We equip bomb disposal squads, and one customer has to deal with suspect objects behind walls, on roofs and in vehicles. We want a heavy, unmanned bomb disposal robot with an arm, 12 a year.

1. Handle 250 kg at any reach of the arm.
2. Reach 6 m ahead of its own front, lift an object to 11 m, and pass the arm level over a wall 5 m high.
3. Grip objects up to 500 mm wide and squeeze with 4 kN at the tips, enough to force a car door.
4. Accept the customer's other tools, which fit a 100 mm spigot and eight M12 screws on a 140 mm circle.
5. Ride on the customer's trailer: at most 2.3 m wide, 2.8 m high and 8.5 t.
6. Drive at 5 km/h on paved streets without marking them, and cross rubble 250 mm high.
7. Travel with its load across a 10° slope, and work on a 4° slope. Nobody can prepare the ground for it.
8. Pull 40 kN forward on a line, to drag obstacles away.
9. Work by radio, with pictures of the load and of the ground ahead. If the link, the power or a hose fails, it must stop and keep hold of the object. Anyone standing beside it must be able to stop it.
10. Run for six hours, then be ready for six more within 20 minutes, far from any mains. Radio and accessories run on 24 V.
11. Live outdoors, in rain and dust.
12. This is a premium product. Reliability counts for more than price, but spares should be standard goods.

The maker builds special vehicles. It cuts, bends, machines, welds and paints steel, and has suppliers of castings, forgings, plastics, hydraulics, electronics and rubber.

---

**Over the wall with a load on the end**

The load is 2.45 kN. The wall matters more than the height. A plain telescopic boom pivoted 2.15 m up passes level over a wall of only about 2 m. To lift to 11 m at 70° it would also need some 8.2 m of boom, so a third section. I put a folding riser under a two-section boom instead. Two 2050 mm arms, each with a parallel link, open to 65° and raise the boom's pivot by 3.7 m, to 5.9 m. A crossed timing link makes the upper arm follow the lower within about 3°.

The boom is 4.4 m long to its nose pivot and extends by 2 m. A 1070 mm parallelogram jib and the head follow. With everything level, the grip is 8.45 m from the slew axis. The riser stands 250 mm to one side and the boom 60 mm to the other, so the boom's tube comes down past the folded post with 15 mm between them.

**Keeping four wheels on the ground**

Outriggers would have to be set by radio on ground nobody has seen, so I use ballast. With the arm out sideways, the load gives 250 × 9.81 × 7.56 = 18.5 kNm about the tyres' middle line. I estimate 35 kNm more from the arm. Carrier, turret and riser give back about 38 kNm, which is too little. A 1.6 t tail at 2.1 m adds 33 kNm. At 12 a year four 50 mm slabs, plasma-cut and bolted together, need no casting pattern.

Tracks would scar paving, so it has four 900 mm tyres, foam-filled, with a motor in each wheel and steering on both axles. The wheels give 4 × 3500 / 0.45 = 31 kN. A 10° climb needs about 15 kN with rolling drag. Full speed is allowed only while the boom lies on its stop and the telescope is in, as two switches confirm. Otherwise it creeps at 0.2 m/s.

A battery would serve as ballast, but it can't be recharged in 20 minutes far from any mains. A 33 kW diesel drives the pumps, at 210 bar. One 87 l tank lasts over eight hours at full power, at about 10 l/h.

**Joint by joint**

Needs are with full load at the worst reach, from estimated weights. Cylinder figures are after 8% seal loss.

- Slew: about 4 kNm on a 5° slope, against 8 rated. The four-point ball ring has 24 M16 screws in each race.
- Riser: about 70 kNm when folded, against 99 from a 125 mm cylinder.
- Boom lift: about 72 kNm level, against 96 from a 110 mm cylinder. At −20° it is 68 against 84.
- Telescope: about 9 kN at 70°, against 60. The 45 mm rod is sized for buckling: 90 kN over 2.15 m.
- Head pitch: about 14 kNm, against 16.5 pushing at the ends of travel, where the lever shrinks to 90 mm. This is the tightest cylinder.
- Jib: up to 6.7 kNm, against 8.4 at its weaker end.
- Yaw: about 5 kNm with the axis tipped level, against 5.9. An object 500 mm wide sits at the jaws' tips, 0.26 m further out, and adds 2.45 × 0.26 = 0.6 kNm, so about 5.6.
- Roll: 1.5 kNm, which holds the load with its centre 0.6 m off the axis.

The boom's moment puts the riser's links in compression: 71 kNm over 254 mm is 280 kN. Each link is two 40 × 80 bars. Even with hinged ends, a bar buckles at π² × 210,000 × 427,000 / 2050² = 210 kN, so the pair has a margin of 1.5.

**The mouth of the boom**

The inner boom is a 260 × 180 × 6 tube. At the outer boom's mouth it carries about 33 kNm, so 33 × 10⁶ / 374,000 = 88 MPa. Fully out, the two sets of acetal pads are still 1370 mm apart, which puts about 33 kN on the two lower mouth pads, or 2 MPa. The 6 mm wall under them would yield, so two collars ring the mouth. Shims set the play.

**Holding on when something breaks**

One 63/36 cylinder drives the pin that both jaws turn on, while links hold their ears back. Closing, it pulls with 44 kN, less 8% lost in its seals. At 133 mm per radian, shared by two jaws 500 mm long, that gives 5.4 kN at each tip before pivot friction. Check valves and a small accumulator sit in and on the barrel itself, so no hose holds the grip. The arm's other cylinders have counterbalance valves, and the wheels and the slew have brakes. Five stop buttons or the radio's watchdog open a relay that cuts valve power and fuel. Radio and cameras are fed ahead of that relay, so the operator keeps the pictures. With buttons at the rear alone, nobody ahead of the robot or beside it could stop it, so one stands over the winch and one between the wheels on each side. On the chassis itself these two would lie 630 mm inside the tyres' outer faces. Arms of 60 mm square tube, 570 mm long and welded on, bring them out to 44 mm.

**Making twelve a year**

Nearly all the structure is S355 plate and hollow section: laser- or plasma-cut, sawn, drilled in jigs and welded. This needs no dies. Pivot bosses are turned from thick tube and bored in line after welding, because welding pulls them out of line. The seats of the slew ring are faced after welding for the same reason. Pins are 42CrMo4. The jaws are stacks of five 450 HB plates, so toothed profiles are cut, not machined. The hoods are formed in ASA, and their screws clamp sleeves that let the plastic grow with heat. Cylinders, rotary actuators, wheel drives, ring, winch and cameras are bought.

Hoses run round the riser's pivots and through a drag chain beside the boom. They cross the yaw axis in a loop. Slew and roll have rotary unions with slip rings.

Assembly starts with the chassis, axles and wheels, then ring and turret. The counterweight goes on before any arm. Riser, upright, boom, jib and head follow, then the tanks and hoods. Both hoods swing up for service, and hatches in the chassis sides reach its valves.

**What the brief gets**

- Load of 250 kg: met on the figures above by every joint, though yaw has only about 5% in hand with the widest objects, on estimated weights. Before release the head must be weighed and yaw worked out again; if it falls short, it needs a larger actuator. Overload and the hold on smooth objects to be tested.
- Reach: met. 6.8 m ahead of the winch hook, 13.0 m high with the head level, and 5.7 m under the level boom.
- Grip: met, 574 mm at the tips and 5.4 kN calculated; force to be tested.
- Other tools: met at the roll flange. The swivel stands 116 mm out of its face, so a tool must be hollow there or the swivel comes off.
- Trailer: met. 2.09 m wide and 2.49 m high over the aerial; about 7.0 t, to be weighed. Stowed with the head straight ahead it is 8.1 m long, so check the trailer's bed.
- Speed: met, 6 km/h stowed. Paving: to be tested, since at full lock some 5° of tyre scrub remains. If that leaves marks, the tyres need a non-marking compound or the steering less lock on paving.
- Rubble: the clearance is met, with 285 mm under the steering knuckles; the crossing itself is to be tested.
- Slopes: rated 12° stowed and 5° working. I estimate tipping at 24° and, fully raised, at 8°. To be tested.
- Pull of 40 kN: missed unless the rear is anchored by its lashing eyes, which nobody can do near a suspect object. I estimate that the wheel brakes alone hold 30 kN. Full pull draws 250 A and is for seconds only. Before release it needs brakes and gears for 7 kNm at each front wheel: with the weight even, a line 0.63 m up puts 34.5 + 40 × 0.63 / 2.1 = 46.5 of the 69 kN on that axle, which takes 40 × 46.5 / 69 × 0.45 / 2 = 6.1 kNm a wheel, and the arm ahead adds some. The added braking may act only at standstill because it could tip a moving robot, and dragging for longer needs an oil-driven winch. The tyres must then grip at 40 / 69 = 0.58, so loose ground still calls for the anchor. To be worked out: wheel drives of that torque that fit the rims, a valve that keeps the added brakes off while the wheels turn, and the winch's oil supply through the slew's union.
- Radio, pictures, safe stop and hold: provided, with seven cameras; to be tested. Stop by hand: met, with a button at each end of the chassis, one on each side within 44 mm of the tyres' faces, and one on the tail.
- Six hours: met by calculation. Refill: three 20 l cans, to be timed. 24 V: met.
- Rain and dust: to be tested.
- Reliability: not shown. The fatigue life of the arm's welds has to be worked out, and a robot run for endurance.
- Price: not costed. Standard spares: met for drives and bearings; most cylinders are made to length. Would the customer take one spare of each with the robot instead?

Three pairs of motions can collide, and only the controller keeps them apart: head camera and claw, jib and pitch, boom and folded riser. That gives wider ranges, but a controller fault could jolt a live object in the claw. Hand none over until position switches, wired past the controller, block the moves that close a pair before it touches, and only those, so that the operator can still back out by radio. Until then this guard is missed. To be worked out: where each switch and its cam sit, which valve coil it cuts, and how it stops the head camera's pan motor. The model doesn't have these switches yet, and it also still lacks the stronger front wheel brakes and gears, and the oil-driven winch for longer drags.

design.py (build123d, millimetres) builds the pieces and their assembly, and ends with product, the parts list, where each made piece names the folder of its shop programs. Its other words: bodies: what moves as one, the first standing still; joins: how the copies of a body hold; joints: a tree, each at 0 in the pose drawn; stops: copies that meet at the end of a range; loops: pins that close a linkage; couples: gears, screws, belts and cables; rolls: how it runs on the floor; cables: drawn only; order: each copy with the way it comes from, and how far; show: about six seconds of the product at work; along: threaded on before the wire is fixed; carries: the load of its use; yearly: how many are made in a year; spec: the ratings, loads, sizes and flows of such a product; drives: what moves each axis; tools: tool points with their payload. Part 1 of 7:

FILE: design.py
"""Heavy bomb disposal robot: four-wheel carrier, turret, folding riser, telescopic boom, jib, wrist and claw.

Every link has a frame with X forward, Y up and Z across. Plates lie in XY about their middle plane.
"""
from collections import namedtuple
from contextlib import contextmanager
from math import acos, atan2, cos, degrees, dist, pi, radians, sin, sqrt, tan

from build123d import *


def turned(point, angle, about=(0, 0)):
    """A point of a link that stands at this angle on the pivot 'about'."""
    c, s = cos(radians(angle)), sin(radians(angle))
    return about[0] + point[0] * c - point[1] * s, about[1] + point[0] * s + point[1] * c


def heading(a, b):
    return degrees(atan2(b[1] - a[1], b[0] - a[0]))


def ring(d, count, first=0):
    return [turned((d / 2, 0), first + 360 * k / count) for k in range(count)]


def grid(dx, dy, at=(0, 0)):
    return sorted({(at[0] + i * dx / 2, at[1] + j * dy / 2) for i in SIDES for j in SIDES})


def moved(points, at):
    return [(x + at[0], y + at[1]) for x, y in points]


SIDES = (1, -1)

BOOM_ANGLE, PITCH_ANGLE, JIB_ANGLE, YAW_ANGLE, ROLL_ANGLE, JAW_ANGLE = 19, -49, 10, -35, 10, 28
HEAD_PAN, HEAD_TILT = 22, 8

# Ranges
STEER_RANGE, SLEW_RANGE, RISER_RANGE, BOOM_RANGE = (-35, 25.3), (-177.5, 177.5), (0, 65), (-20, 70)  # a wheel steers further as the inner one
PITCH_RANGE, JIB_RANGE, YAW_RANGE, ROLL_RANGE = (-90, 50), (-60, 60), (-90, 90), (-180, 180)
JAW_RANGE, PAN_RANGE, TILT_RANGE, TELESCOPE_STROKE = (0, 35), (-90, 90), (-10, 30), 2000
MAST_TILT_RANGE = (-75, 30)  # down to the ground 0.6 m ahead of the mast

# Plate
SKIN, WEB, PLATE, HEAVY = 6, 12, 15, 20
PITCHES, FINE_PITCH = {3: 0.5, 4: 0.7, 6: 1, 8: 1.25, 10: 1.5, 12: 1.75, 16: 2, 20: 2.5, 24: 3}, 1.5
CLEAR = {3: 3.2, 4: 4.5, 6: 6.6, 8: 9, 10: 11, 12: 13.5, 16: 17.5, 20: 22, 24: 26}
WELD_GAP, END_PLAY, GROMMET, LARGE_WASHER, PAD_WASHER = 0.4, 1, 20, (30, 8.4, 1.5), (18, 6.4, 1.6)
EDGE_BREAK = 0.25  # on cut edges that lie open to the hand

# Pivots
RISER_PIN, PIN, JIB_PIN, JAW_PIN, LINK_PIN, PIN_PLAY = 70, 50, 40, 30, 20, 0.08
SEATS = {RISER_PIN: 75, PIN: 55, JIB_PIN: 44, JAW_PIN: 34, LINK_PIN: 23}  # for ISO 3547 wrapped bushes
BOSS, JIB_BOSS, LINK_BOSS = (90, SEATS[PIN], 80), (66, SEATS[JIB_PIN], 30), (36, SEATS[LINK_PIN], 94)  # outside, bore, length
FORK_BOSS = (110, RISER_PIN, 35)
RISER_BUSH_LENGTH, BUSH_LENGTH, SHORT_BUSH_LENGTH, BUSH_PRESS = 50, 40, 30, 0.09
PIN_END, KEEPER_D, KEEPER_HEIGHT, KEEPER_EYE, KEEPER_REACH = 28, 12, 12, 22, {PIN: 55, RISER_PIN: 80}
PIN_FLANGE, FLANGE_SCREW_OFFSET = 5, 7.5
YAW_DOWEL, CLAW_DOWEL, PULL_THREAD = (12, 30), (12, 32), 6  # ISO 8735, drawn out of their blind holes by the thread
DOWEL_OVERSIZE, DOWEL_SEAT = 0.015, 11.98  # the pull dowels are m6, and pressed into holes reamed undersize
DOWEL_SLIP, DOWEL_SLOT, DOWEL_DEPTH = 12.05, 14, 20  # a hole and a slot in the claw cylinder's nose and in each end of the yaw shaft; the slot takes up the dowels' distance

# Wheels
TYRE_D, TYRE_WIDTH, LUGS, LUG_DEPTH, RIM_D, RIM_WIDTH = 900, 320, 20, 24, 457, 250
TRACK = 1770
WHEELBASE = 2100
AXLE = (WHEELBASE / 2, TYRE_D / 2)
WHEEL_STUDS, WHEEL_STUD, WHEEL_NUT, WHEEL_BORE, WHEEL_DISC = ring(275, 8), 42, 27, 221, 10  # ISO 4107, 8 x M20 x 1.5 on 275
HUB_FACE, HUB_SPIGOT = 95, 170
HUB_BOLTS = [turned((115, 0), a + b) for a in (0, 180) for b in (-35, 0, 35)]

# Axles and steering
BEAM, BEAM_WALL, BEAM_LENGTH = 160, 10, 1198
KINGPIN_SIDE, KNUCKLE_REACH, KNUCKLE_ARM, KNUCKLE_GAP, KNUCKLE_D, KNUCKLE_EYE = 660, 110, 30, 200, 310, 68
KNUCKLE_DISC, LOAD_ARM, LOAD_ARM_ROOT, WELD_LAND = 30, 50, 220, 15  # the lower arm bears 53 kN when the robot stands on three wheels
KINGPIN_BOSS, KINGPIN_WASHER = (BOSS[0], PIN, 195, BUSH_LENGTH), (78, 50.2, 2)
STEER_ARM, STEER_ROD_END, STEER_STROKE, STEER_CAP = (-240, -70), 360, 220, 100
STEER_BORE, STEER_ROD, STEER_GLAND, CLEVIS = 80, 45, 45, 60
STEER_AT = (AXLE[0] + STEER_ARM[0], AXLE[1] + (KNUCKLE_GAP + KNUCKLE_ARM) / 2)
STEER_BOLTS, STEER_WINDOW, STEER_WINDOW_RISE = grid(60, STEER_STROKE + 40 + STEER_GLAND), (130, 170, 15), 25
TRACK_ROD = KINGPIN_SIDE + STEER_ARM[1] - STEER_ROD_END
AXLE_PAD, CLAMP_SIDE, CLAMP_BOLTS = (240, 155), 437, grid(186, 56)
AXLE_SPACER = (40, 30)  # between each pair of bolts, which are tightened onto it with 100 kN each
AXLE_STOP, AXLE_STOP_PLAY = (100, 80), 0.5  # on the beam, inside each chassis side

# Chassis
CHASSIS_WIDTH, BELLY_Y, DECK_Y, DECK, NOSE_Y = 680, 340, 785, 25, (400, 690)
CHASSIS_END, DECK_END, BELLY_END, BULKHEAD_X, BULKHEAD_SLOT = 1400, 850, 760, 400, (440, 200)
CHASSIS_INSIDE = CHASSIS_WIDTH - 2 * PLATE
SLOPE = ((DECK_END, DECK_Y), (CHASSIS_END, NOSE_Y[1]))
CHASSIS_VALVES_AT, CHASSIS_BOX_AT = (0, 90), (0, -95)
MANIFOLD, MANIFOLD_AT, MANIFOLD_SCREWS = (120, 240, 100), (-280, 0), grid(90, 210)
END_CABLE_WAY, CHASSIS_BUTTON_AT = (-250, 90), (-100, 90)
SIDE_BUTTON_AT, BUTTON_ARM, BUTTON_PLATE, BUTTON_LEAD = (330, 700), 570, 80, (-18, 0)  # the arms bring the side buttons out almost to the tyres' faces
HATCH, HATCH_AT, HATCH_LAP, HATCH_WALL = (420, 240), (0, 550), 30, 3
HATCH_SCREWS = grid(HATCH[0] + HATCH_LAP, HATCH[1] + HATCH_LAP, HATCH_AT)
CRADLE, CRADLE_WIDTH, CRADLE_WALL = [(CHASSIS_END, 540), (1570, 540), (1570, 690)], 300, 10
WINCH_X, WINCH_BOLTS, FAIRLEAD_Y, FAIRLEAD_BOLTS = 1474, grid(114.3, 254), 630, grid(254, 0)
CHASSIS_LAMP_SIDE, TAB_HEIGHT = 250, 60

# Slew ring and drive
MODULE, RING_TEETH, PINION_TEETH, BACKLASH = 8, 102, 17, 0.6
RACE_D, RING_BORE, RING_HEIGHT, GEAR_HEIGHT = 685, 570, 90, 75
OUTER_BOLTS, INNER_BOLTS, SLEW_DRIVE_BOLTS = ring(750, 24, 7.5), ring(620, 24, 7.5), ring(200, 6)
SEAT_HEIGHT, PILOT, PILOT_PLAY, RING_SINK = 27, 3, 0.2, 16  # the ring's seats are faced after welding
DECK_SEAT, TURRET_SEAT = (790, RACE_D, 640), (690, RING_BORE - PILOT_PLAY, 525)  # outside, pilot, inside
SEAT_CLAMP_INSET, DECK_HOLE, KEY_HOLE = 10, 300, 40
UNION_SCREWS, UNION_ARM_AT, UNION_D, UNION_HEAD, UNION_DROP = grid(130, 70), (-190, 0), 160, (108, 110), (270, 370)
PINION_ANGLE = 2 * 360 / RING_TEETH
PINION_AT = turned((MODULE * (RING_TEETH + PINION_TEETH) / 2, 0), PINION_ANGLE)

# Turret
RING_Y = DECK_Y + DECK + SEAT_HEIGHT
FLOOR_Y = RING_Y + RING_HEIGHT + SEAT_HEIGHT + HEAVY
TURRET_BACK, SLAB, FLOOR_HOLE = -1100, 50, 110
ENGINE_BAY, TANK_BAY = 210, -470
HOOD_SECTION = [(710, FLOOR_Y), (895, 1110), (865, 1445), (640, 1745)]
HOOD_PROFILE = [(620, FLOOR_Y), (800, 1130), (800, 1460), (600, 1660), (0, 1765), (TURRET_BACK, 1765)]
HOOD_WIDEST, HOOD_TAPER, HOOD_DRAFT, HOOD_EDGE, HOOD_GAP = -400, 0.19, 3, 45, 2
ENGINE_HOOD_CORNER, TANK_HOOD_CORNER = ((800, 470), (480, 735)), ((800, 730), (520, 895))
ENGINE_HOOD_WALL, TANK_HOOD_WALL = 4.6, 4.9
HOOD_RESTS, HOOD_SCREW_INSET = [(1, 0.6), (3, 0.5), (4, 0.85)], 32  # facet and place along it
HINGES_X, HINGE_PIN, HINGE_WIDTH, HINGE_SCREWS, HINGE_DROP, LEAF = (-470, -70), (-2, 13), 80, grid(52, 0), 45, 4
STAY_X, STAY_Y, STAY_FACETS, STAY_PIN, STAY_SPAN, STAY_SCREWS = -545, 1615, {1: 2, -1: 1}, 30, (460, 640), grid(52, 0)
LATCH_X, LATCH_GRIP, LATCH_REACH, LATCH_NUT = -1030, 17.3, 45, 8
HOOD_TAB, HOOD_HOLE, HOOD_SLEEVE = (90, 50.2), 18, (13, 8.4, 5.5)  # the screws clamp sleeves longer than the thickest wall, so the plastic can grow with heat
HOOD_LAMP_AT, HOOD_KNOB_AT, AERIAL_SIDE, STEP_INSET = (1, 0.12, 85), (2, 0.8, 25), 295, 30
WEIGHT_BOLTS = grid(320, 480, (0, 1370))
REAR_CAMERA_AT, TAIL_BUTTON_AT = (0, 1560), (-690, 1240)  # the stop button is on the side away from exhaust and cooling air

# Units under the hoods
ENGINE_AT, ENGINE_FEET, CRANK_HEIGHT = (-230, 425), grid(380, 340, (-310, 0)), 230
PUMP_BOLTS = grid(146, 0)  # SAE B two-bolt flange
COOLER_AT, COOLER_FEET, COOLER_PORTS = (TURRET_BACK + 60, ENGINE_AT[1]), grid(40, 200, (90, 0)), [(45, -165), (85, -165)]
BATTERY_AT, BATTERY_FEET = (360, 318), grid(300, 0)
STANDBY_AT, STANDBY_FEET = (-650, 70), grid(120, 170)
SILENCER_AT, AIR_CLEANER_AT, CANISTER_SCREWS = (30, 1560), (450, 1400), grid(200, 0)
SHIELD, SHIELD_LENGTH, SHIELD_WALL = [(215, 45), (160, 95), (0, 95), (0, -40)], 440, 1.5
LOUVRE, LOUVRES_AT = (160, 26), [(x, 1090 + 50 * k) for x in (-600, -390) for k in range(10)] + [(-810 + 210 * k, 1672) for k in (0, 2, 3, 4, 5)]
ENGINE_BOX_AT, ISOLATOR_AT, ISOLATOR_HOLE = (470, 1570), (690, 1290), 42
BREAKER_AT, EARTH_LUGS_AT, LUG_PALM = (690, 1175), [(560, 440), (-110, 530), (-470, -5)], 4
TAIL_PIPE_BEND, TAIL_PIPE_TURN = 180, 60
FUEL_CLAMP_AT = (STAY_X, 1517)  # holds the fuel lines on the wall, under the foot of the hood's gas spring
TURRET_VALVES_AT, TURRET_BOX_AT, RADIO_AT, NETWORK_AT, RELAY_AT = (200, 1285), (250, 1540), (540, 1540), (560, 1430), (560, 1290)
BOX_GLANDS, GLAND_HEIGHT = [(side, y) for side in SIDES for y in (-39, -13, 13, 39)], 32
RELAY_GLANDS = [(40 * k, z) for z in (22, 58) for k in range(-2, 3)] + grid(192, 0, (0, 40))
RADIO_PORTS, NETWORK_PORTS = [(45 * k, 25) for k in (-1, 0, 1)], [(24 * k - 84, 0) for k in range(8)]
VALVE_SCREWS, BOX_SCREWS, CASE_SCREWS = grid(200, 70), grid(100, 0), grid(80, 0)
BOX, BOX_WALL, BOX_FLOOR, BOARD_HEIGHT = (190, 130, 48), 3, 13, 17
BOARD, BOARD_SCREWS, LID_SCREWS = (160, 100, 1.6), grid(150, 64) + grid(0, 64), grid(176, 116)
BOARD_SOCKETS = {"J1": (-70, -41), "J2": (58, -20), "J3": (58, -37), "J4": (-58, 38), "J5": (43, 38), "J7": (43, -37), "J8": (28, -37),
                 "J9": (-34, -44), "J10": (-19, -44), "J11": (-4, -44)}
INLET_PEG = (-61.3, -41), 3  # place and diameter of the Molex Mega-Fit inlet's peg
TANK_X, TANK_LENGTH, TANK_WALL, TANK_SCREWS = (-830, -260), 500, 3, grid(440, 0, (0, 600)) + grid(200, 0, (0, 600))
TANK_SECTION = [(TANK_WALL, 0), (190, 0), (350, 120), (350, 430), (250, 560), (TANK_WALL, 560)]
TANK_FILLER, TANK_DRAIN = 130, 0.2
TAIL_CABLE_WAY, TAIL_PIPE_WAY, AIR_OUTLET, AIR_OUTLET_AT = (-520, 1570), (665, 1460), (340, 510), (COOLER_AT[1], FLOOR_Y + 320)
HOSE_SLOT, HOSE_SLOTS_AT = (340, 100), {1: (70, FLOOR_Y + 90), -1: (175, FLOOR_Y + 90)}
TOWER_SLOT, TOWER_SLOT_AT = (300, 84), (140, FLOOR_Y + 80)
GUARD, GUARD_WALL, GUARD_HEIGHT = [(425, -45), (570, -45), (570, 160), (400, 160)], 3, 136

# Riser: two parallelograms folded on the post
RISER_SIDE, POST_WIDTH = -250, 370
RISER_LENGTH, ARM_SECTION, ARM_WALL, ARM_SETBACK, ARM_EYE = 2050, (180, 200), 10, 100, 90
RISER_BOSS = (FORK_BOSS[0], RISER_PIN, POST_WIDTH - 2 * (FORK_BOSS[2] + END_PLAY), RISER_BUSH_LENGTH)
LOWER_ARM_AT, LOWER_LINK_AT, UPPER_ARM_AT, UPPER_LINK_AT = (-760, 1420), (-610, 1160), (-760, 1810), (-610, 2100)
POST_PINS = moved([LOWER_LINK_AT, LOWER_ARM_AT, UPPER_ARM_AT, UPPER_LINK_AT], (RISER_LENGTH, 0))
POST_KEEPERS = (90, 90, 90, -90)  # the top one points away from the mast camera
LOWER_CRANK, UPPER_CRANK = (170, 80), (-70, -180)
TIMING_PINS = moved([LOWER_CRANK], POST_PINS[1]) + moved([UPPER_CRANK], POST_PINS[2])
TIMING_GAP, LINK_GAP, LINK_BAR, LINK_EYE, LINK_WEB = 140, 170, (80, 40), 80, (1100, 1600)
LUG_DROP, LUG_GAP, LUG_REACH = 55, 100, 260
RISER_RAM_AT, RISER_LUG = (-470, 1060), (1165, -ARM_SECTION[0] / 2 - LUG_DROP)
POST_FACE = [(1490, 1000), (1600, 1155), (1600, 1965), (1500, 2217)]
POST_BACK, POST_WINDOW, POST_LAMP_AT, POST_CAMERA_AT = [(1310, 2217), (1190, 1900), (1190, 1330), (1330, 1000)], (210, 130), (70, 1850), (-100, 1510)
VISOR, VISOR_WIDTH, VISOR_WALL = [(POST_FACE[2][0], 1620), (POST_FACE[2][0], 1594), (1690, 1550)], 150, 3
POST_LEAD_DROP, HOSE_WRAP, GUIDES_X, GUIDE_SCREWS = 50, 130, (600, 1450), grid(60, 0)
MAST_X, MAST_Y, MAST, MAST_SIDE = 1365, (1080, 2055), 60, -275
MAST_WALL, MAST_STAYS_Y, MAST_PAN_SIDE = 4, (1120, 1600, 1980), -150
MAST_COVER, MAST_COVER_AT, MAST_COVER_SCREWS, HAND_HOLE = (60, 56, 3), (40, 0), grid(44, 0), 26

# Boom
BOOM_SIDE, BOOM_SECTION, BOOM_WALL, BOOM_SPAN = 60, (300, 220), 6, (70, 3950)
BOOM_AT, LIFT_RAM_AT, UPRIGHT_BACK, UPRIGHT_TUBE_AT = (-850, 2150), (-680, 1650), -1050, (-950, 1875)
BOOM_FORK = 2 * (BOOM_SIDE - RISER_SIDE - POST_WIDTH / 2)
LIFT_LUG = (1550, -BOOM_SECTION[0] / 2 - WEB - LUG_DROP)
INNER_SECTION, INNER_SPAN = (260, 180), (330, 4080)
TELESCOPE_AT, TELESCOPE_BOLTS = (170, 0), grid(100, 100)
PAD, PAD_SCREWS, REAR_PAD_X, MOUTH_PAD_X = (240, 40, 12.7), [(-80, 0), (0, 0), (80, 0)], 455, 3825
PAD_SIDE, PAD_RISE, PAD_SEAT, PAD_FLOOR, PAD_INSERT, SHIM = 58, 98, 19, 6, 11, 1
COLLARS_X, BOOM_REST_X = (3790, 3944), 3190
BOOM_STOP, BOOM_STOP_X, BOOM_STOP_ANGLE = 50, 350, -13  # takes the boom's saddle while the riser is folded
TRAY, TRAY_SPAN, TRAY_WALL = [(110, -62), (110, -142), (218, -142), (218, -62)], (1080, 2250), 3
CHAIN, CHAIN_INSIDE, CHAIN_RADIUS, CHAIN_PITCH, CHAIN_SIDE, CHAIN_BIGHT_X = (44, 78), (30, 64), 90, 56, 170, 1186
CHAIN_Y = TRAY[1][1] + TRAY_WALL + CHAIN[0] / 2
PUSH_TUBE, PUSH_WALL, PUSH_SPAN, PUSH_AT, STAY_LENGTH = (50, 70), 3, (1410, 4070), (CHAIN_SIDE, CHAIN_Y + 2 * CHAIN_RADIUS), 110
CHAIN_FOOT_SCREWS, CHAIN_END_SCREWS = grid(0, 40, (TRAY_SPAN[1] - 25, CHAIN_SIDE)), grid(0, 40, (PUSH_SPAN[0] + 25, 0))
CHAIN_PAD = (30, 56, 8)  # carries the threads for the chain's end
BOOM_SENSOR_AT, WIRE_SENSOR_AT, ARM_SENSOR_X, SLOPE_SENSOR_AT = (800, 50), (3640, 0), 700, (-420, 80)
PIPE_CLAMPS_AT, PIPE_CLAMP_SCREWS = [(x, 20) for x in (700, 1450, 2200)], grid(0, 92)
SENSOR_FOOT, SENSOR_SCREWS, WIRE_SENSOR_SCREWS = 4, grid(0, 60), grid(0, 106)
SWITCH, SWITCH_REACH, SWITCH_SCREWS = 30, 44, grid(0, 17)
STOP_SWITCH_DROP, STOP_SWITCH_SIDE, STAY_SWITCH_AT = 17, 8, (-2, -15)  # one faces the boom's saddle, the other its collar

# Jib
PITCH_AT, PITCH_RAM_AT, PITCH_CRANK = (4380, 135), (3200, 30), (93, -248)
NOSE_HORN = (115, 28)  # how far each cheek laps back over the top of the tube, and how high it stands there
JIB_LENGTH, JIB_DEPTH, JIB_FOOT, JIB_RISE = 1070, 100, (210, -203), 280
JIB_WIDTH = INNER_SECTION[1] - 2 * BOOM_WALL
JIB_FORK = JIB_WIDTH - 2 * PLATE
JIB_GAP, JIB_CHEEK, KNUCKLE_TUBE, KNUCKLE_TUBE_WALL, KNUCKLE_TUBE_AT = 76, 12, 80, 8, (95, -35)
JIB_TOP_WEB, JIB_BOTTOM_WEB, JIB_WEBS_Y = (85, 870), (295, 985), (16, (JIB_DEPTH - SKIN) / 2)
JIB_END = (-200, -205)
LEVEL_SENSOR_AT = (-165, -65)  # reads the attitude of the head
YAW_FOOT, YAW_SPAN, YAW_FOOT_BOLTS, YAW_BOLTS = -100, (-215, 65), grid(156, 110), ring(105, 10)
YAW_MIDDLE = sum(YAW_SPAN) / 2
YAW_SHIM, YAW_DOWELS, YAW_DOWEL_DEPTH = 2, grid(0, 70), 18  # the shim is picked to fill the welded fork's gap
EAR_SLOT, EAR_SLOT_X = (130, 56), 175  # hose way

# Head
HEAD_WIDTH, HEAD_WALL, HEAD_BACK, HEAD_FRONT, HEAD_TOP, HEAD_CHIN = 340, 8, 230, 478, 222, -8
HEAD_INSIDE = HEAD_WIDTH - 2 * HEAD_WALL
HEAD_SIDE = [(185, -195), (300, -195), (375, HEAD_CHIN), (522, HEAD_CHIN), (522, 236), (440, 236), (385, 224), (180, 210)]
HEAD_SHELF_Y, HEAD_BELLY_WALL = 45, 5
HEAD_BELLY = [(HEAD_BACK + HEAVY / 2, -195), (300, -195), (389, 28)]
HEAD_BOLTS = [(HEAD_BACK, y) for y in (-158, 0, 158)] + [(HEAD_FRONT, 198)]
HEAD_SCREWS = [(HEAD_FRONT, 35 + 32 * k) for k in range(4)]
HEAD_SMALL_SCREWS = [(372, 9), (286, 114), (317, -94)]
HEAD_SOCKET_AT, HEAD_PLUG_AT, HEAD_LAMP_AT = (343, 100), (428, 154), (10, -92)
HEAD_LID_SCREWS = grid(HEAD_FRONT - HEAD_BACK, 224, ((HEAD_FRONT + HEAD_BACK) / 2, 0))
HEAD_NOTCH, HEAD_NOTCHES_AT = (78, 54, 12), grid(HEAD_INSIDE, 196, (0, 12))  # hose ways
HEAD_VALVES_AT, HEAD_BOX_AT = (0, -85), (0, 140)
LID_BEND, LID_LANE = 36, 5  # the two leads that turn up through the lid: their radius, and how far each lies off the middle
ROLL_Y, ROLL_FEET = 135, grid(70, 200, (400, 0))
ROLL_BOLTS, ROLL_SPIGOT, SPIGOT_HEIGHT = ring(140, 8, 22.5), 100, 6  # claw flange, 8 x M12 on 140

# Cameras and lamps
PanTilt = namedtuple("PanTilt", "pieces height flank optics_z tilt_range")
HEAD_GIMBAL = PanTilt(("Pan base", "Pan column", "Tilt cradle"), 140, 27, {1: 122, -1: -122}, TILT_RANGE)
MAST_GIMBAL = PanTilt(("Mast pan base", "Mast pan housing", "Mast tilt cradle"), 245, 50, {1: 135, -1: -95}, MAST_TILT_RANGE)
PAN_X, PAN_BASE, CRADLE_DROP, MAST_HOUSING = 310, (180, 18), 80, (105, 310)
PAN_SCREWS, OPTIC_SCREWS = grid(124, 0), grid(50, 0)
CAMERA_D, CAMERA_SPAN, SEARCHLIGHT_D, SEARCHLIGHT_AT = 140, (-150, 130), 236, (105, 12)

# Wrist and claw
WRIST_SPAN, WRIST_WIDTH, WRIST_WALL, WRIST_TOP = (530, 985), 320, SKIN, 98
WRIST_INSIDE = WRIST_WIDTH - 2 * WRIST_WALL
WRIST_BACK, WRIST_FRONT = 25, HEAVY  # they bear 10 kN at the jaws
WRIST_WALLS_X = (WRIST_SPAN[0] + WRIST_BACK / 2, WRIST_SPAN[1] - WRIST_FRONT / 2)
WRIST_BELLY = [(WRIST_SPAN[0], -165), (770, -165), (WRIST_SPAN[1] - WRIST_FRONT, -92)]
WRIST_COVER, WRIST_COVER_AT = (325, 164, 1.5), (788, 6)
COVER_SCREWS = grid(301, 140, WRIST_COVER_AT)
WRIST_SOCKET_AT, WRIST_PORTS = (900, -5), [(748, 68), (748, 42)]
WRIST_LID_SCREWS = [screw for x in WRIST_WALLS_X for screw in grid(0, 240, (x, 0))]
WRIST_SCREWS, WRIST_RING = [(830, -106), (744, -132), (665, -150), (615, -150), (573, -19)], (182, 142, SKIN)
GRIP_VALVE_X, ELBOW_STUD, LOCK_NUT = 690, 32, 6
SWIVEL_X, SWIVEL_FLANGE, SWIVEL_BODY, SWIVEL_SCREWS = WRIST_SPAN[0] + SPIGOT_HEIGHT, (96, 14), (64, 110), ring(80, 4, 45)
STEM_D, STEM_FLATS, STEM_END, STEM_STAY_X = 40, 32, 296, 317
CLAW_BARREL_D, CLAW_FLANGE_BOLTS, CLAW_NOSE, CLAW_NOSE_BOLTS = 90, ring(118, 6), 1115, ring(66, 4, 45)
CLAW_DOWELS = ring(66, 2)  # they carry the roll torque
CLAW_GAP, CLAW_CHEEK, LINK_ANCHOR, JAW_LINK = 96, 10, (1147, 121), 115
CLAW_SLOT, SHOE, SHOE_FLANGE, SHOE_PLAY = (1148, 1310), (60, 42, 24), (64, 13), 0.25
CLAW_BRIDGE = (35, 30)  # ties each cheek's halves behind its slot: how far it laps back beside the barrel, and its half height there
JAW_LENGTH, JAW_POINT, JAW_HUB, JAW_EAR, JAW_EAR_R = 500, 30, 50, (69, 152), 27
JAW_THROAT, JAW_NOTCH, JAW_WAIST = (142, 40), (75, 85), (161, 130)
JAW_TEETH, TOOTH_PITCH, TOOTH_DEPTH = 10, 18, 7
JAW_VEE, JAW_BACK = [(404, 0.3), (410, 0.3), (426, 9), (442, 0.3)], [(435, 45), (281, 131)]
SERRATIONS, SERRATION_FIRST, SERRATION_PITCH, SERRATION = 5, 36, 20, (12, 5)
JAW_WINDOWS = [[(182, 58), (222, 58), (240, 112), (182, 112)], [(240, 58), (375, 56), (264, 119)]]
JAW_BOLT, JAW_DOWELS = (139, 100), [(160, 70), (385, 40)]
JAW_PLATES = {"Jaw blade": WEB, "Jaw filler": PLATE, "Jaw core": PLATE}
JAW_WIDTH = 2 * WEB + 3 * PLATE


def jaw_pivot(angle):
    """Where the piston rod holds the jaws' pin when they stand open by this angle."""
    x, y = turned(JAW_EAR, angle)
    return LINK_ANCHOR[0] + sqrt(JAW_LINK ** 2 - (y - LINK_ANCHOR[1]) ** 2) - x


def steer_travel(angle):
    """How far the steering rod moves while the inner wheel turns by this angle."""
    x, y = turned(STEER_ARM, angle)
    return STEER_ARM[1] - y + sqrt(TRACK_ROD ** 2 - (x - STEER_ARM[0]) ** 2) - TRACK_ROD


def thrust(bore, rod=0):
    return pi / 4 * (bore ** 2 - rod ** 2) * BAR / 10


class Ram:
    """Sizes of a cylinder with an eye at each end; its stroke ends 2 mm past the joint's range."""

    def __init__(self, bore, rod, pin, widths, base, eye, pivot, swing, neck=190, stem=0, valve=40, roll=0, pipe=-1):
        ends = [dist(base, turned(eye, angle, pivot)) for angle in swing]
        self.bore, self.rod, self.pin, self.widths = bore, rod, pin, [w - 2 * END_PLAY for w in widths]
        self.shut, self.stroke = round(min(ends)) - 2, round(max(ends) - min(ends)) + 4
        self.eye, self.cap, self.piston, self.neck = 0.9 * pin, 1.5 * pin + stem, 40, neck
        self.radius, self.valve, self.roll, self.pipe = bore / 2 + 7, self.cap + valve, roll, pipe
        self.valve_top, self.triangle = self.radius + 0.3 * bore, (base, eye, pivot)

    def torque(self, angle, pulling=False):
        """N m at the joint."""
        base, eye, pivot = self.triangle
        lever = dist(base, pivot) * sin(radians(heading(base, pivot) - heading(base, turned(eye, angle, pivot))))
        return thrust(self.bore, self.rod if pulling else 0) * abs(lever) / 1000


BAR, SEAL_LOSS = 210, 0.08
RISER_RAM = Ram(125, 70, PIN, (POST_WIDTH - 2 * PLATE, LUG_GAP), RISER_RAM_AT, RISER_LUG, LOWER_ARM_AT, RISER_RANGE)
LIFT_RAM = Ram(110, 63, PIN, (BOOM_FORK, LUG_GAP), LIFT_RAM_AT, LIFT_LUG, BOOM_AT, BOOM_RANGE)
GAUGE_PORTS, GAUGE_FACE = grid(40, 0, (LIFT_RAM.valve + 40, 16 - LIFT_RAM.valve_top)), Plane.XY.offset(24)  # one to each side of the piston
PITCH_RAM = Ram(110, 50, JIB_PIN, (JIB_FORK, JIB_GAP), PITCH_RAM_AT, PITCH_CRANK, PITCH_AT, PITCH_RANGE, neck=280, pipe=1)
PITCH_GAUGE_PORTS, PITCH_GAUGE_FACE = grid(0, 28, (13 - PITCH_RAM.valve_top, 0)), Plane.YZ.offset(PITCH_RAM.valve + 80)
JIB_RAM = Ram(70, 36, JIB_PIN, (JIB_GAP, JIB_GAP), (0, 0), (JIB_LENGTH, 0), (0, JIB_RISE), JIB_RANGE, neck=105, stem=125, valve=135, roll=-90)


# ---------------------------------------------------------------- Sketches and features that many pieces share

def outline(points, radius=0):
    """A polygon with its corners rounded."""
    with BuildSketch() as s:
        with BuildLine():
            Polyline(*points, close=True)
        make_face()
        if radius:
            fillet(s.vertices(), radius)
    return s.sketch


def belt(*circles):
    """The outline that a belt takes round circles (x, y, r), anticlockwise; a negative r is a hollow."""
    runs = []
    for a, b in zip(circles, circles[1:] + circles[:1]):
        out = heading(a, b) - degrees(acos((a[2] - b[2]) / dist(a[:2], b[:2])))
        runs.append((turned((a[2], 0), out, a), turned((b[2], 0), out, b)))
    with BuildSketch() as s:
        with BuildLine():
            for (start, end), (onward, _) in zip(runs, runs[1:] + runs[:1]):
                run = Line(start, end)
                TangentArc(end, onward, tangent=run % 1)
        make_face()
    return s.sketch


def bend_radius(wall):
    return 1.5 * wall


def inside_line(points, wall):
    """The line that runs one wall to the left of an open polyline."""
    ways = [heading(a, b) for a, b in zip(points, points[1:])]
    halves = [(a, ((b - a + 180) % 360 - 180) / 2) for a, b in zip(ways[:1] + ways, ways + ways[-1:])]
    return [turned((0, wall / cos(radians(half))), way + half, p) for p, (way, half) in zip(points, halves)]


def folded(points, wall):
    """The section of a sheet that is bent along these outside corners, always to the left."""
    inside = inside_line(points, wall)
    with BuildSketch() as s:
        with BuildLine():
            FilletPolyline(*points, radius=bend_radius(wall) + wall)
            FilletPolyline(*inside, radius=bend_radius(wall))
            Line(points[0], inside[0])
            Line(points[-1], inside[-1])
        make_face()
    return s.sketch


def box_section(size, wall, x):
    """A hollow section across X, with its corners of twice the wall."""
    with BuildSketch(Plane.YZ.offset(x)) as s:
        RectangleRounded(*size, 2 * wall)
        RectangleRounded(size[0] - 2 * wall, size[1] - 2 * wall, wall, mode=Mode.SUBTRACT)
    return s.sketch


def half_section(points, radius=0):
    """An outline of (radius, z), to be revolved about Z."""
    return Plane.XZ * outline(points, radius)


def level(y):
    """The plane at height y, seen from below: its x is X and its y is Z."""
    return Plane((0, y, 0), (1, 0, 0), (0, -1, 0))


def across(x):
    """The plane at x, seen from ahead: its x is -Z and its y is Y."""
    return Plane((x, 0, 0), (0, 0, -1), (1, 0, 0))


def facet(a, b, along=0.5):
    """The plane on the right of the edge a to b of a section, with its x along that edge."""
    way = Vector(b) - Vector(a)
    return Plane(Vector(a) + way * along, way, (way.Y, -way.X, 0))


def drill(points, d, on=Plane.XY, depth=2000):
    """Holes square to a plane: right through, or so deep to each side of it."""
    with Locations(*[on.location * Pos(*point) for point in points]):
        Hole(d / 2, depth)


def break_edges(piece, axis=Axis.Z):
    """Chamfers the edges on both faces of a plate, or on both ends of a tube."""
    levels = piece.edges().group_by(axis)
    chamfer(levels[0] + levels[-1], EDGE_BREAK)


def break_bent_edges(sheet, wall):
    """Chamfers both sides of the cut faces of a bent sheet, which are those one wall wide."""
    def crosses(edge):
        return abs(edge.length - wall) < 0.01

    cut_faces = [face for face in sheet.faces() if any(map(crosses, face.edges()))]
    chamfer([edge for face in cut_faces for edge in face.edges() if not crosses(edge)], EDGE_BREAK)


def tap_blind(places, d, depth):
    """Blind threads down -Z of each place, the tap drill running four pitches further."""
    core, floor = round(d - PITCHES[d] + 0.01, 1) / 2, depth + 4 * PITCHES[d]
    section = half_section([(0, 0), (d / 2, 0), (d / 2, -depth), (core, -depth), (core, -floor), (0, -floor - core * tan(radians(31)))])
    hole = revolve(section, Axis.Z, mode=Mode.PRIVATE)
    with Locations(*places):
        add(hole, mode=Mode.SUBTRACT)


def pin_holes(points, keeper):
    """Bores for main pins, each with the thread for its keeper at this angle."""
    drill(points, PIN)
    drill([turned((KEEPER_REACH[PIN], 0), keeper, point) for point in points], 10)


def fork_holes(points, keeper):
    """Holes for the bosses of riser pins, each with the thread for its keeper at this angle."""
    drill(points, FORK_BOSS[0] + WELD_GAP)
    drill([turned((KEEPER_REACH[RISER_PIN], 0), keeper, point) for point in points], 10)


def flange_screws(d, at=(0, 0)):
    return grid(d + 2 * FLANGE_SCREW_OFFSET, 0, at)


def flanged_pin_holes(points, d):
    drill(points, d)
    drill([screw for point in points for screw in flange_screws(d, point)], 6)


def block(x, y, z, edge=0, mode=Mode.ADD):
    """A block between two values of x, y and z, its edges rounded."""
    solid = Solid.make_box(x[1] - x[0], y[1] - y[0], z[1] - z[0], Plane((x[0], y[0], z[0])))
    add(solid.fillet(edge, solid.edges()) if edge else solid, mode=mode)


def round_bar(d, start, end, points=((0, 0),), on=Plane.XY, mode=Mode.ADD):
    """Cylinders square to a plane, from one height above it to another."""
    with Locations(*[on.location * Pos(*point, (start + end) / 2) for point in points]):
        Cylinder(d / 2, abs(end - start), mode=mode)


def gear(teeth):
    """Involute spur teeth of 20 degrees, a tooth on X."""
    pitch = MODULE * teeth / 2
    base, root, tip = pitch * cos(radians(20)), pitch - 1.25 * MODULE, pitch + MODULE

    def flank(r, side, middle):
        rolled = [tan(acos(base / max(v, base))) - acos(base / max(v, base)) for v in (pitch, r)]
        return turned((r, 0), middle + side * degrees((pi * MODULE - BACKLASH) / 4 / pitch + rolled[0] - rolled[1]))

    edges = []
    for k in range(teeth):
        middle, onward = 360 * k / teeth, 360 * (k + 1) / teeth
        for side in SIDES:
            edges.append(Edge.make_three_point_arc(*[flank(r, side, middle) for r in (max(root, base), pitch + 1, tip)]))
            if root < base:
                edges.append(Edge.make_line(flank(root, side, middle), flank(base, side, middle)))
        edges.append(Edge.make_line(flank(tip, -1, middle), flank(tip, 1, middle)))
        edges.append(Edge.make_line(flank(root, 1, middle), flank(root, -1, onward)))
    return Face(Wire(edges))


# ---------------------------------------------------------------- Standard parts

HEXAGONS = {8: (13, 5.3, 6.8), 10: (16, 6.4, 8.4), 12: (18, 7.5, 10.8), 16: (24, 10, 14.8), 20: (30, 12.5, 18), 24: (36, 15, 21.5)}
SOCKETS = {3: (5.5, 2.5), 4: (7, 3), 6: (10, 5), 8: (13, 6), 10: (16, 8), 12: (18, 10), 16: (24, 14)}
BUTTONS = {6: (10.5, 3.3, 4), 8: (14, 4.4, 5), 10: (17.5, 5.5, 6)}


def make_bolt(d, length):
    flats, head, _ = HEXAGONS[d]
    with BuildPart() as p:
        with BuildSketch():
            RegularPolygon(flats / 2, 6, major_radius=False)
        extrude(amount=head)
        round_bar(d, -length, 0)
    return p.part


def make_nut(d, height=None):
    flats, _, full = HEXAGONS[d]
    with BuildPart() as p:
        with BuildSketch():
            RegularPolygon(flats / 2, 6, major_radius=False)
            Circle(d / 2, mode=Mode.SUBTRACT)
        extrude(amount=height or full)
    return p.part


def make_wheel_nut():
    with BuildPart() as p:
        add(make_nut(20, WHEEL_NUT))
        round_bar(46, 0, 7)
        Hole(20 / 2)
    return p.part


def make_cap_screw(d, length):
    head, key = SOCKETS[d]
    with BuildPart() as p:
        round_bar(head, 0, d)
        round_bar(d, -length, 0)
        with BuildSketch(Plane.XY.offset(d)):
            RegularPolygon(key / 2, 6, major_radius=False)
        extrude(amount=-0.55 * d, mode=Mode.SUBTRACT)
    return p.part


def make_button_screw(d, length):
    head, height, key = BUTTONS[d]
    with BuildPart() as p:
        with BuildSketch(Plane.XZ):
            with BuildLine():
                Polyline((0.65 * key, height), (0, height), (0, -length), (d / 2, -length), (d / 2, 0), (head / 2, 0))
                RadiusArc((0.65 * key, height), (head / 2, 0), head / 2)
            make_face()
        revolve(axis=Axis.Z)
        with BuildSketch(Plane.XY.offset(height)):
            RegularPolygon(key / 2, 6, major_radius=False)
        extrude(amount=-0.6 * height, mode=Mode.SUBTRACT)
    return p.part


def make_sleeve(outside, bore, length):
    """A wrapped bush, a washer or a plain ring."""
    with BuildPart() as p:
        round_bar(outside, 0, length)
        Hole(bore / 2)
    return p.part


def make_bush(pin, length):
    return make_sleeve(SEATS[pin] + BUSH_PRESS, pin, length)


def make_dowel(d, length):
    with BuildPart() as p:
        round_bar(d, 0, length)
        chamfer(p.edges().filter_by(GeomType.CIRCLE), 0.5)
    return p.part


def make_pull_dowel(d, length):
    with BuildPart() as p:
        add(make_dowel(d + DOWEL_OVERSIZE, length))
        drill([(0, 0)], PULL_THREAD, Plane.XY.offset(length), 2 * PULL_THREAD)
    return p.part


def make_shoulder_screw():
    with BuildPart() as p:
        revolve(half_section([(0, -22), (8, -22), (8, 0), (9.97, 0), (9.97, CLEVIS), (15, CLEVIS), (15, CLEVIS + 14), (0, CLEVIS + 14)]), Axis.Z)
        with BuildSketch(Plane.XY.offset(CLEVIS + 14)):
            RegularPolygon(5, 6, major_radius=False)
        extrude(amount=-8, mode=Mode.SUBTRACT)
    return p.part


def make_grommet():
    r, wall = GROMMET / 2, SKIN
    with BuildPart() as p:
        revolve(half_section([(r - 3, 3), (r + 3, 3), (r + 3, 0), (r, 0), (r, -wall), (r + 2, -wall), (r, -wall - 3), (r - 3, -wall - 3)]), Axis.Z)
    return p.part


def rounded_trim(length, width, r, wall):
    with BuildPart() as p:
        with BuildSketch():
            RectangleRounded(length + 4, width + 4, r + 2)
            RectangleRounded(length - 4, width - 4, r - 2, mode=Mode.SUBTRACT)
        extrude(amount=wall / 2 + 2, both=True)
        with BuildSketch():
            Rectangle(length + 8, width + 8)
            RectangleRounded(length, width, r, mode=Mode.SUBTRACT)
        extrude(amount=wall / 2, both=True, mode=Mode.SUBTRACT)
    return p.part


def make_notch_trim():
    with BuildPart() as p:
        add(rounded_trim(*HEAD_NOTCH, HEAVY))
        split(bisect_by=Plane.YZ)
    return p.part


def make_window_trim():
    with BuildPart() as p:
        add(rounded_trim(*STEER_WINDOW, PLATE))
        with Locations((0, -STEER_WINDOW_RISE - (STEER_CAP + PLATE) / 2, -PLATE)):
            Box(STEER_WINDOW[0] + 8, PLATE + 8, PLATE, mode=Mode.SUBTRACT)  # the inner lip is cut back at the steering shelf
    return p.part


def make_edge_trim(length, width, wall):
    with BuildPart() as p:
        with BuildSketch():
            SlotOverall(length + 4, width + 4)
            SlotOverall(length - 6, width - 6, mode=Mode.SUBTRACT)
        extrude(amount=wall / 2 + 3, both=True)
        with BuildSketch():
            SlotOverall(length + 8, width + 8)
            SlotOverall(length, width, mode=Mode.SUBTRACT)
        extrude(amount=wall / 2, both=True, mode=Mode.SUBTRACT)
    return p.part


def make_hose_guide():
    with BuildPart() as p:
        with BuildSketch(Plane.YZ):
            with Locations((0, 35)):
                RectangleRounded(140, 70, 12)
                RectangleRounded(130, 60, 7, mode=Mode.SUBTRACT)
        extrude(amount=14, both=True)
        block((-42, 42), (-14, 14), (0, 5))
        drill(GUIDE_SCREWS, CLEAR[8])
    return p.part


def make_pipe_clamp():
    with BuildPart() as p:
        block((-10, 10), (-55, 55), (0, SENSOR_FOOT))
        block((-10, 10), (-38, 38), (0, 18))
        block((-10, 10), (-36, 36), (0, 16), mode=Mode.SUBTRACT)
        drill(PIPE_CLAMP_SCREWS, CLEAR[6])
    return p.part


def make_keeper(pin):
    with BuildPart() as p:
        round_bar(26, 0, KEEPER_EYE)
        round_bar(KEEPER_D, -KEEPER_REACH[pin] - pin / 2 - 5, 0, [(0, KEEPER_HEIGHT)], Plane.YZ)
        Hole(CLEAR[10] / 2)
    return p.part


# ---------------------------------------------------------------- Pivots

def boss(outside, bore, length):
    with BuildPart() as p:
        round_bar(outside, -length, 0)
        Hole(bore / 2)
        chamfer(p.edges().filter_by(GeomType.CIRCLE), 1)
    return p.part


def make_boss():
    return boss(*BOSS)


def make_jib_boss():
    return boss(*JIB_BOSS)


def make_link_boss():
    return boss(*LINK_BOSS)


def make_fork_boss():
    return boss(*FORK_BOSS)


def through_boss(outside, pin, length, bush):
    """One tube from cheek to cheek, with the seat of a bush in each end."""
    with BuildPart() as p:
        round_bar(outside, -length / 2, length / 2)
        with Locations(Pos(0, 0, length / 2), Pos(0, 0, -length / 2) * Rot(180, 0, 0)):
            CounterBoreHole(pin / 2 + 1, SEATS[pin] / 2, bush + 1)
        chamfer(p.edges().group_by(Axis.Z)[0] + p.edges().group_by(Axis.Z)[-1], 1)
    return p.part


def make_kingpin_boss():
    return through_boss(*KINGPIN_BOSS)


def make_riser_boss():
    return through_boss(*RISER_BOSS)


MAIN_PINS = {"Riser pin": (RISER_PIN, POST_WIDTH), "Ram pin": (PIN, POST_WIDTH), "Boom pin": (PIN, BOOM_FORK + 2 * PLATE),
             "Kingpin": (PIN, KNUCKLE_GAP + KNUCKLE_ARM + LOAD_ARM), "Timing pin": (PIN, ARM_SECTION[1] + 2 * PLATE), "Lug pin": (PIN, LUG_GAP + 2 * PLATE)}
FLANGED_PINS = {"Jib pin": (JIB_PIN, JIB_WIDTH), "Nose pin": (JIB_PIN, INNER_SECTION[1]), "Crank pin": (JIB_PIN, JIB_GAP + 2 * JIB_CHEEK),
                "Telescope pin": (JIB_PIN, BOOM_SECTION[1] + 2 * WEB), "Jaw pin": (JAW_PIN, JAW_WIDTH + 2 * (SHOE_PLAY + SHOE[2])),
                "Ear pin": (LINK_PIN, LINK_BOSS[2]), "Anchor pin": (LINK_PIN, CLAW_GAP + 2 * CLAW_CHEEK)}


def main_pin_profile(d, span):
    """The ground face of a main pin, with a lead-in at each end."""
    r = (d - PIN_PLAY) / 2
    return [(r - 0.4, -span), (r, -span + 2), (r, PIN_END - 2), (r - 0.4, PIN_END)]


def main_pin(d, span):
    with BuildPart() as p:
        revolve(half_section([(0, -span), *main_pin_profile(d, span), (0, PIN_END)]), Axis.Z)
        drill([(0, KEEPER_HEIGHT)], KEEPER_D + 0.3, Plane.YZ)
    return p.part


def flanged_pin(d, span):
    with BuildPart() as p:
        round_bar(d - PIN_PLAY, -span, 0)
        chamfer(p.edges().sort_by(Axis.Z)[0], 1)
        round_bar(d + 4 * FLANGE_SCREW_OFFSET, 0, PIN_FLANGE)
        chamfer(p.edges().sort_by(Axis.Z)[-1], 1)
        drill(flange_screws(d), CLEAR[6])
    return p.part


def make_riser_pin():
    return main_pin(*MAIN_PINS["Riser pin"])


def make_ram_pin():
    return main_pin(*MAIN_PINS["Ram pin"])


def make_boom_pin():
    return main_pin(*MAIN_PINS["Boom pin"])


def make_kingpin():
    return main_pin(*MAIN_PINS["Kingpin"])


def make_timing_pin():
    return main_pin(*MAIN_PINS["Timing pin"])


def make_lug_pin():
    return main_pin(*MAIN_PINS["Lug pin"])


def make_jib_pin():
    return flanged_pin(*FLANGED_PINS["Jib pin"])


def make_nose_pin():
    return flanged_pin(*FLANGED_PINS["Nose pin"])


def make_crank_pin():
    return flanged_pin(*FLANGED_PINS["Crank pin"])


def make_telescope_pin():
    return flanged_pin(*FLANGED_PINS["Telescope pin"])


def make_jaw_pin():
    return flanged_pin(*FLANGED_PINS["Jaw pin"])


def make_ear_pin():
    return flanged_pin(*FLANGED_PINS["Ear pin"])


def make_anchor_pin():
    return flanged_pin(*FLANGED_PINS["Anchor pin"])


# ---------------------------------------------------------------- Cylinders

def make_barrel(ram):
    """Base eye at the origin, barrel along X, with its gland, holding valve and feed pipe."""
    r, end = ram.radius, ram.shut - ram.neck
    with BuildPart() as tube:
        round_bar(2 * r, ram.cap - 18, end - 8, on=Plane.YZ)
        round_bar(ram.rod + 20, end - 8, end, on=Plane.YZ)
        block((ram.valve, ram.valve + 80), (-ram.valve_top, 6 - r), (-24, 24), 3)
        for x in (ram.valve + 70, end - 70):
            block((x, x + 30), sorted((ram.pipe * (r - 4), ram.pipe * (r + 17))), (-12, 12), 2)
        round_bar(10, ram.valve + 90, end - 60, [(ram.pipe * (r + 8), 0)], Plane.YZ)
    with BuildPart() as p:
        add(tube.part, rotation=(ram.roll, 0, 0))
        Cylinder(ram.eye, ram.widths[0])
        round_bar(1.4 * ram.eye, 0, ram.cap, on=Plane.YZ)
        round_bar(ram.bore, ram.cap, ram.cap + ram.piston + ram.stroke, on=Plane.YZ, mode=Mode.SUBTRACT)
        round_bar(ram.rod + 0.1, ram.cap, end, on=Plane.YZ, mode=Mode.SUBTRACT)
        Hole(ram.pin / 2)
    return p.part


def make_lift_barrel():
    with BuildPart() as p:
        add(make_barrel(LIFT_RAM))
        drill(GAUGE_PORTS, 12, GAUGE_FACE, 14)
    return p.part


def make_pitch_barrel():
    with BuildPart() as p:
        add(make_barrel(PITCH_RAM))
        drill(PITCH_GAUGE_PORTS, 12, PITCH_GAUGE_FACE, 14)
    return p.part


def piston(bore, start, length):
    """A piston across X with the grooves of its seal and two wear rings."""
    round_bar(bore - 0.1, start, start + length, on=Plane.YZ)
    for k in (1, 2, 3):
        x = start + length * k / 4
        revolve(outline([(x - 2, bore / 2 - 2), (x + 2, bore / 2 - 2), (x + 2, bore / 2), (x - 2, bore / 2)]), Axis.X, mode=Mode.SUBTRACT)


def make_rod(ram):
    """Rod eye at the origin, rod and piston along -X."""
    with BuildPart() as p:
        Cylinder(ram.eye, ram.widths[1])
        round_bar(ram.rod, ram.cap - ram.shut, 0, on=Plane.YZ)
        piston(ram.bore, ram.cap - ram.shut, ram.piston)
        Hole(ram.pin / 2)
    return p.part


def make_telescope_barrel():
    flange = INNER_SPAN[0] - WEB
    with BuildPart() as p:
        round_bar(76, flange - 50, flange + TELESCOPE_STROKE + 60, on=Plane.YZ)
        with BuildSketch(across(flange)):
            RectangleRounded(132, 132, 16)
        extrude(amount=-PLATE)
        drill(TELESCOPE_BOLTS, CLEAR[12], across(0))
        round_bar(63, flange, flange + TELESCOPE_STROKE + 40, on=Plane.YZ, mode=Mode.SUBTRACT)
        round_bar(45.1, flange - 50, flange, on=Plane.YZ, mode=Mode.SUBTRACT)
    return p.part

def make_telescope_rod():
    end = INNER_SPAN[0] - WEB + TELESCOPE_STROKE
    half = BOOM_SECTION[1] / 2 - BOOM_WALL - END_PLAY
    with BuildPart() as p:
        round_bar(64, -half, half, [TELESCOPE_AT])
        block((TELESCOPE_AT[0] - 25, TELESCOPE_AT[0] + 25), (20, 80), (-35, 35), 3)
        round_bar(45, TELESCOPE_AT[0], end, on=Plane.YZ)
        piston(63, end, 40)
        drill([TELESCOPE_AT], JIB_PIN)
    return p.part


def make_steering_barrel():
    half = STEER_STROKE / 2 + 20
    with BuildPart() as p:
        round_bar(STEER_BORE + 14, -half, half, on=Plane.YZ)
        with Locations(*grid(2 * half + STEER_GLAND, 0)):
            Box(STEER_GLAND, STEER_CAP, STEER_CAP)
        round_bar(STEER_BORE, -half, half, on=Plane.YZ, mode=Mode.SUBTRACT)
        drill([(0, 0)], STEER_ROD + 0.1, Plane.YZ)
        drill([(y, x) for x, y in STEER_BOLTS], 12, level(-STEER_CAP / 2), 22)
    return p.part


def make_steering_rod():
    with BuildPart() as p:
        round_bar(STEER_ROD, -STEER_ROD_END - 28, STEER_ROD_END + 28, on=Plane.YZ)
        piston(STEER_BORE, -20, 40)
        with Locations(*grid(2 * STEER_ROD_END, KNUCKLE_ARM + 10)):
            Box(60, 10, 50, mode=Mode.SUBTRACT)
        drill(grid(2 * STEER_ROD_END, 0), LINK_PIN, level(0))
    return p.part


def make_track_rod():
    with BuildPart() as p:
        round_bar(44, -CLEVIS / 2, CLEVIS / 2)
        block((0, 66), (-22, 22), (-CLEVIS / 2, CLEVIS / 2))
        block((-22, 48), (-22, 22), (-KNUCKLE_ARM / 2 - 0.5, KNUCKLE_ARM / 2 + 0.5), mode=Mode.SUBTRACT)
        round_bar(28, 66, TRACK_ROD / 2, on=Plane.YZ)
        Hole(LINK_PIN / 2)
        mirror(about=Plane.YZ.offset(TRACK_ROD / 2))
    return p.part


CLAW_ROD, CLAW_PISTON, CLAW_CAP = 230, 28, 30
CLAW_TAIL = round(jaw_pivot(JAW_RANGE[0])) - CLAW_ROD - CLAW_CAP


def make_claw_barrel():
    """Both pilot check valves sit in its port block, and a drilling leads from the rod side to the accumulator in its tail: no hose holds the grip."""
    shut, wide = (round(jaw_pivot(angle)) - CLAW_ROD for angle in JAW_RANGE)
    with BuildPart() as p:
        round_bar(CLAW_BARREL_D, CLAW_TAIL, CLAW_NOSE, on=Plane.YZ)
        round_bar(140, WRIST_SPAN[1], WRIST_SPAN[1] + 14, on=Plane.YZ)
        block((CLAW_NOSE - 65, CLAW_NOSE - 10), (38, 64), (-20, 20), 3)
        round_bar(15, CLAW_NOSE - 73, CLAW_NOSE - 60, grid(0, 18, (53, 0)), Plane.YZ)
        round_bar(63, shut - 2, wide + CLAW_PISTON + 2, on=Plane.YZ, mode=Mode.SUBTRACT)
        round_bar(36.1, wide, CLAW_NOSE, on=Plane.YZ, mode=Mode.SUBTRACT)
        drill(CLAW_FLANGE_BOLTS, CLEAR[10], across(WRIST_SPAN[1]), 14)
        drill(CLAW_NOSE_BOLTS, 10, across(CLAW_NOSE), 24)
        drill(CLAW_DOWELS[:1], DOWEL_SLIP, across(CLAW_NOSE), DOWEL_DEPTH)
        with BuildSketch(across(CLAW_NOSE)):
            with Locations(CLAW_DOWELS[1]):
                SlotOverall(DOWEL_SLOT, DOWEL_SLIP)
        extrude(amount=-DOWEL_DEPTH, mode=Mode.SUBTRACT)
        drill([(0, 0)], 16, across(CLAW_TAIL), 14)
    return p.part


def make_claw_rod():
    with BuildPart() as p:
        extrude(belt((0, 0, 30), (-JAW_HUB - 10, 0, 15)), PLATE / 2 - 0.5, both=True)
        round_bar(36, -CLAW_ROD, -JAW_HUB - 3, on=Plane.YZ)
        piston(63, -CLAW_ROD, CLAW_PISTON)
        Hole(JAW_PIN / 2)
    return p.part


# ---------------------------------------------------------------- Chassis

def make_chassis_side():
    half = [(BELLY_END + 160, BELLY_Y), (CHASSIS_END, NOSE_Y[0]), *SLOPE[::-1]]
    with BuildPart() as p:
        with BuildSketch():
            add(outline(half + [(-x, y) for x, y in half[::-1]]))
            with Locations(*grid(WHEELBASE, 0, (0, AXLE[1] - BEAM / 2))):
                RectangleRounded(BEAM + 4, 2 * BEAM, 10, mode=Mode.SUBTRACT)
            with Locations(*grid(2 * STEER_AT[0], 0, (0, STEER_AT[1] + STEER_WINDOW_RISE))):
                RectangleRounded(*STEER_WINDOW, mode=Mode.SUBTRACT)
            with Locations(HATCH_AT):
                RectangleRounded(*HATCH, 50, mode=Mode.SUBTRACT)
        extrude(amount=PLATE / 2, both=True)
        drill(grid(2 * CHASSIS_END - 180, 0, (0, 490)), 70)  # lashing eyes
        drill([SIDE_BUTTON_AT], GROMMET)  # the side button's lead, into its arm
        break_edges(p)
        drill(HATCH_SCREWS, 8)
    return p.part


def make_chassis_hatch():
    with BuildPart() as p:
        with BuildSketch():
            with Locations(HATCH_AT):
                RectangleRounded(HATCH[0] + 2 * HATCH_LAP, HATCH[1] + 2 * HATCH_LAP, HATCH_LAP / 2)
        extrude(amount=HATCH_WALL / 2, both=True)
        break_edges(p)
        drill(HATCH_SCREWS, CLEAR[8])
    return p.part


def make_deck():
    with BuildPart() as p:
        with BuildSketch() as s:
            Rectangle(2 * DECK_END, CHASSIS_WIDTH + 30)
            Circle(420)
            fillet(s.vertices(), 20)
        extrude(amount=DECK / 2, both=True)
        Hole(DECK_HOLE / 2)
        break_edges(p)
        drill(OUTER_BOLTS, 16)
        drill([UNION_ARM_AT], 12)
    return p.part


def make_chassis_slope():
    with BuildPart() as p:
        Box(dist(*SLOPE), CHASSIS_WIDTH, SKIN)
        break_edges(p)
    return p.part


def make_chassis_end():
    with BuildPart() as p:
        Box(CHASSIS_INSIDE, NOSE_Y[1] - NOSE_Y[0], HEAVY)
        break_edges(p)
        drill([END_CABLE_WAY], 56)
        drill([CHASSIS_BUTTON_AT], 8)
    return p.part


def make_bulkhead():
    with BuildPart() as p:
        with BuildSketch():
            Rectangle(CHASSIS_INSIDE, DECK_Y - BELLY_Y - WEB)
            SlotOverall(*BULKHEAD_SLOT, mode=Mode.SUBTRACT)
        extrude(amount=WEB / 2, both=True)
    return p.part
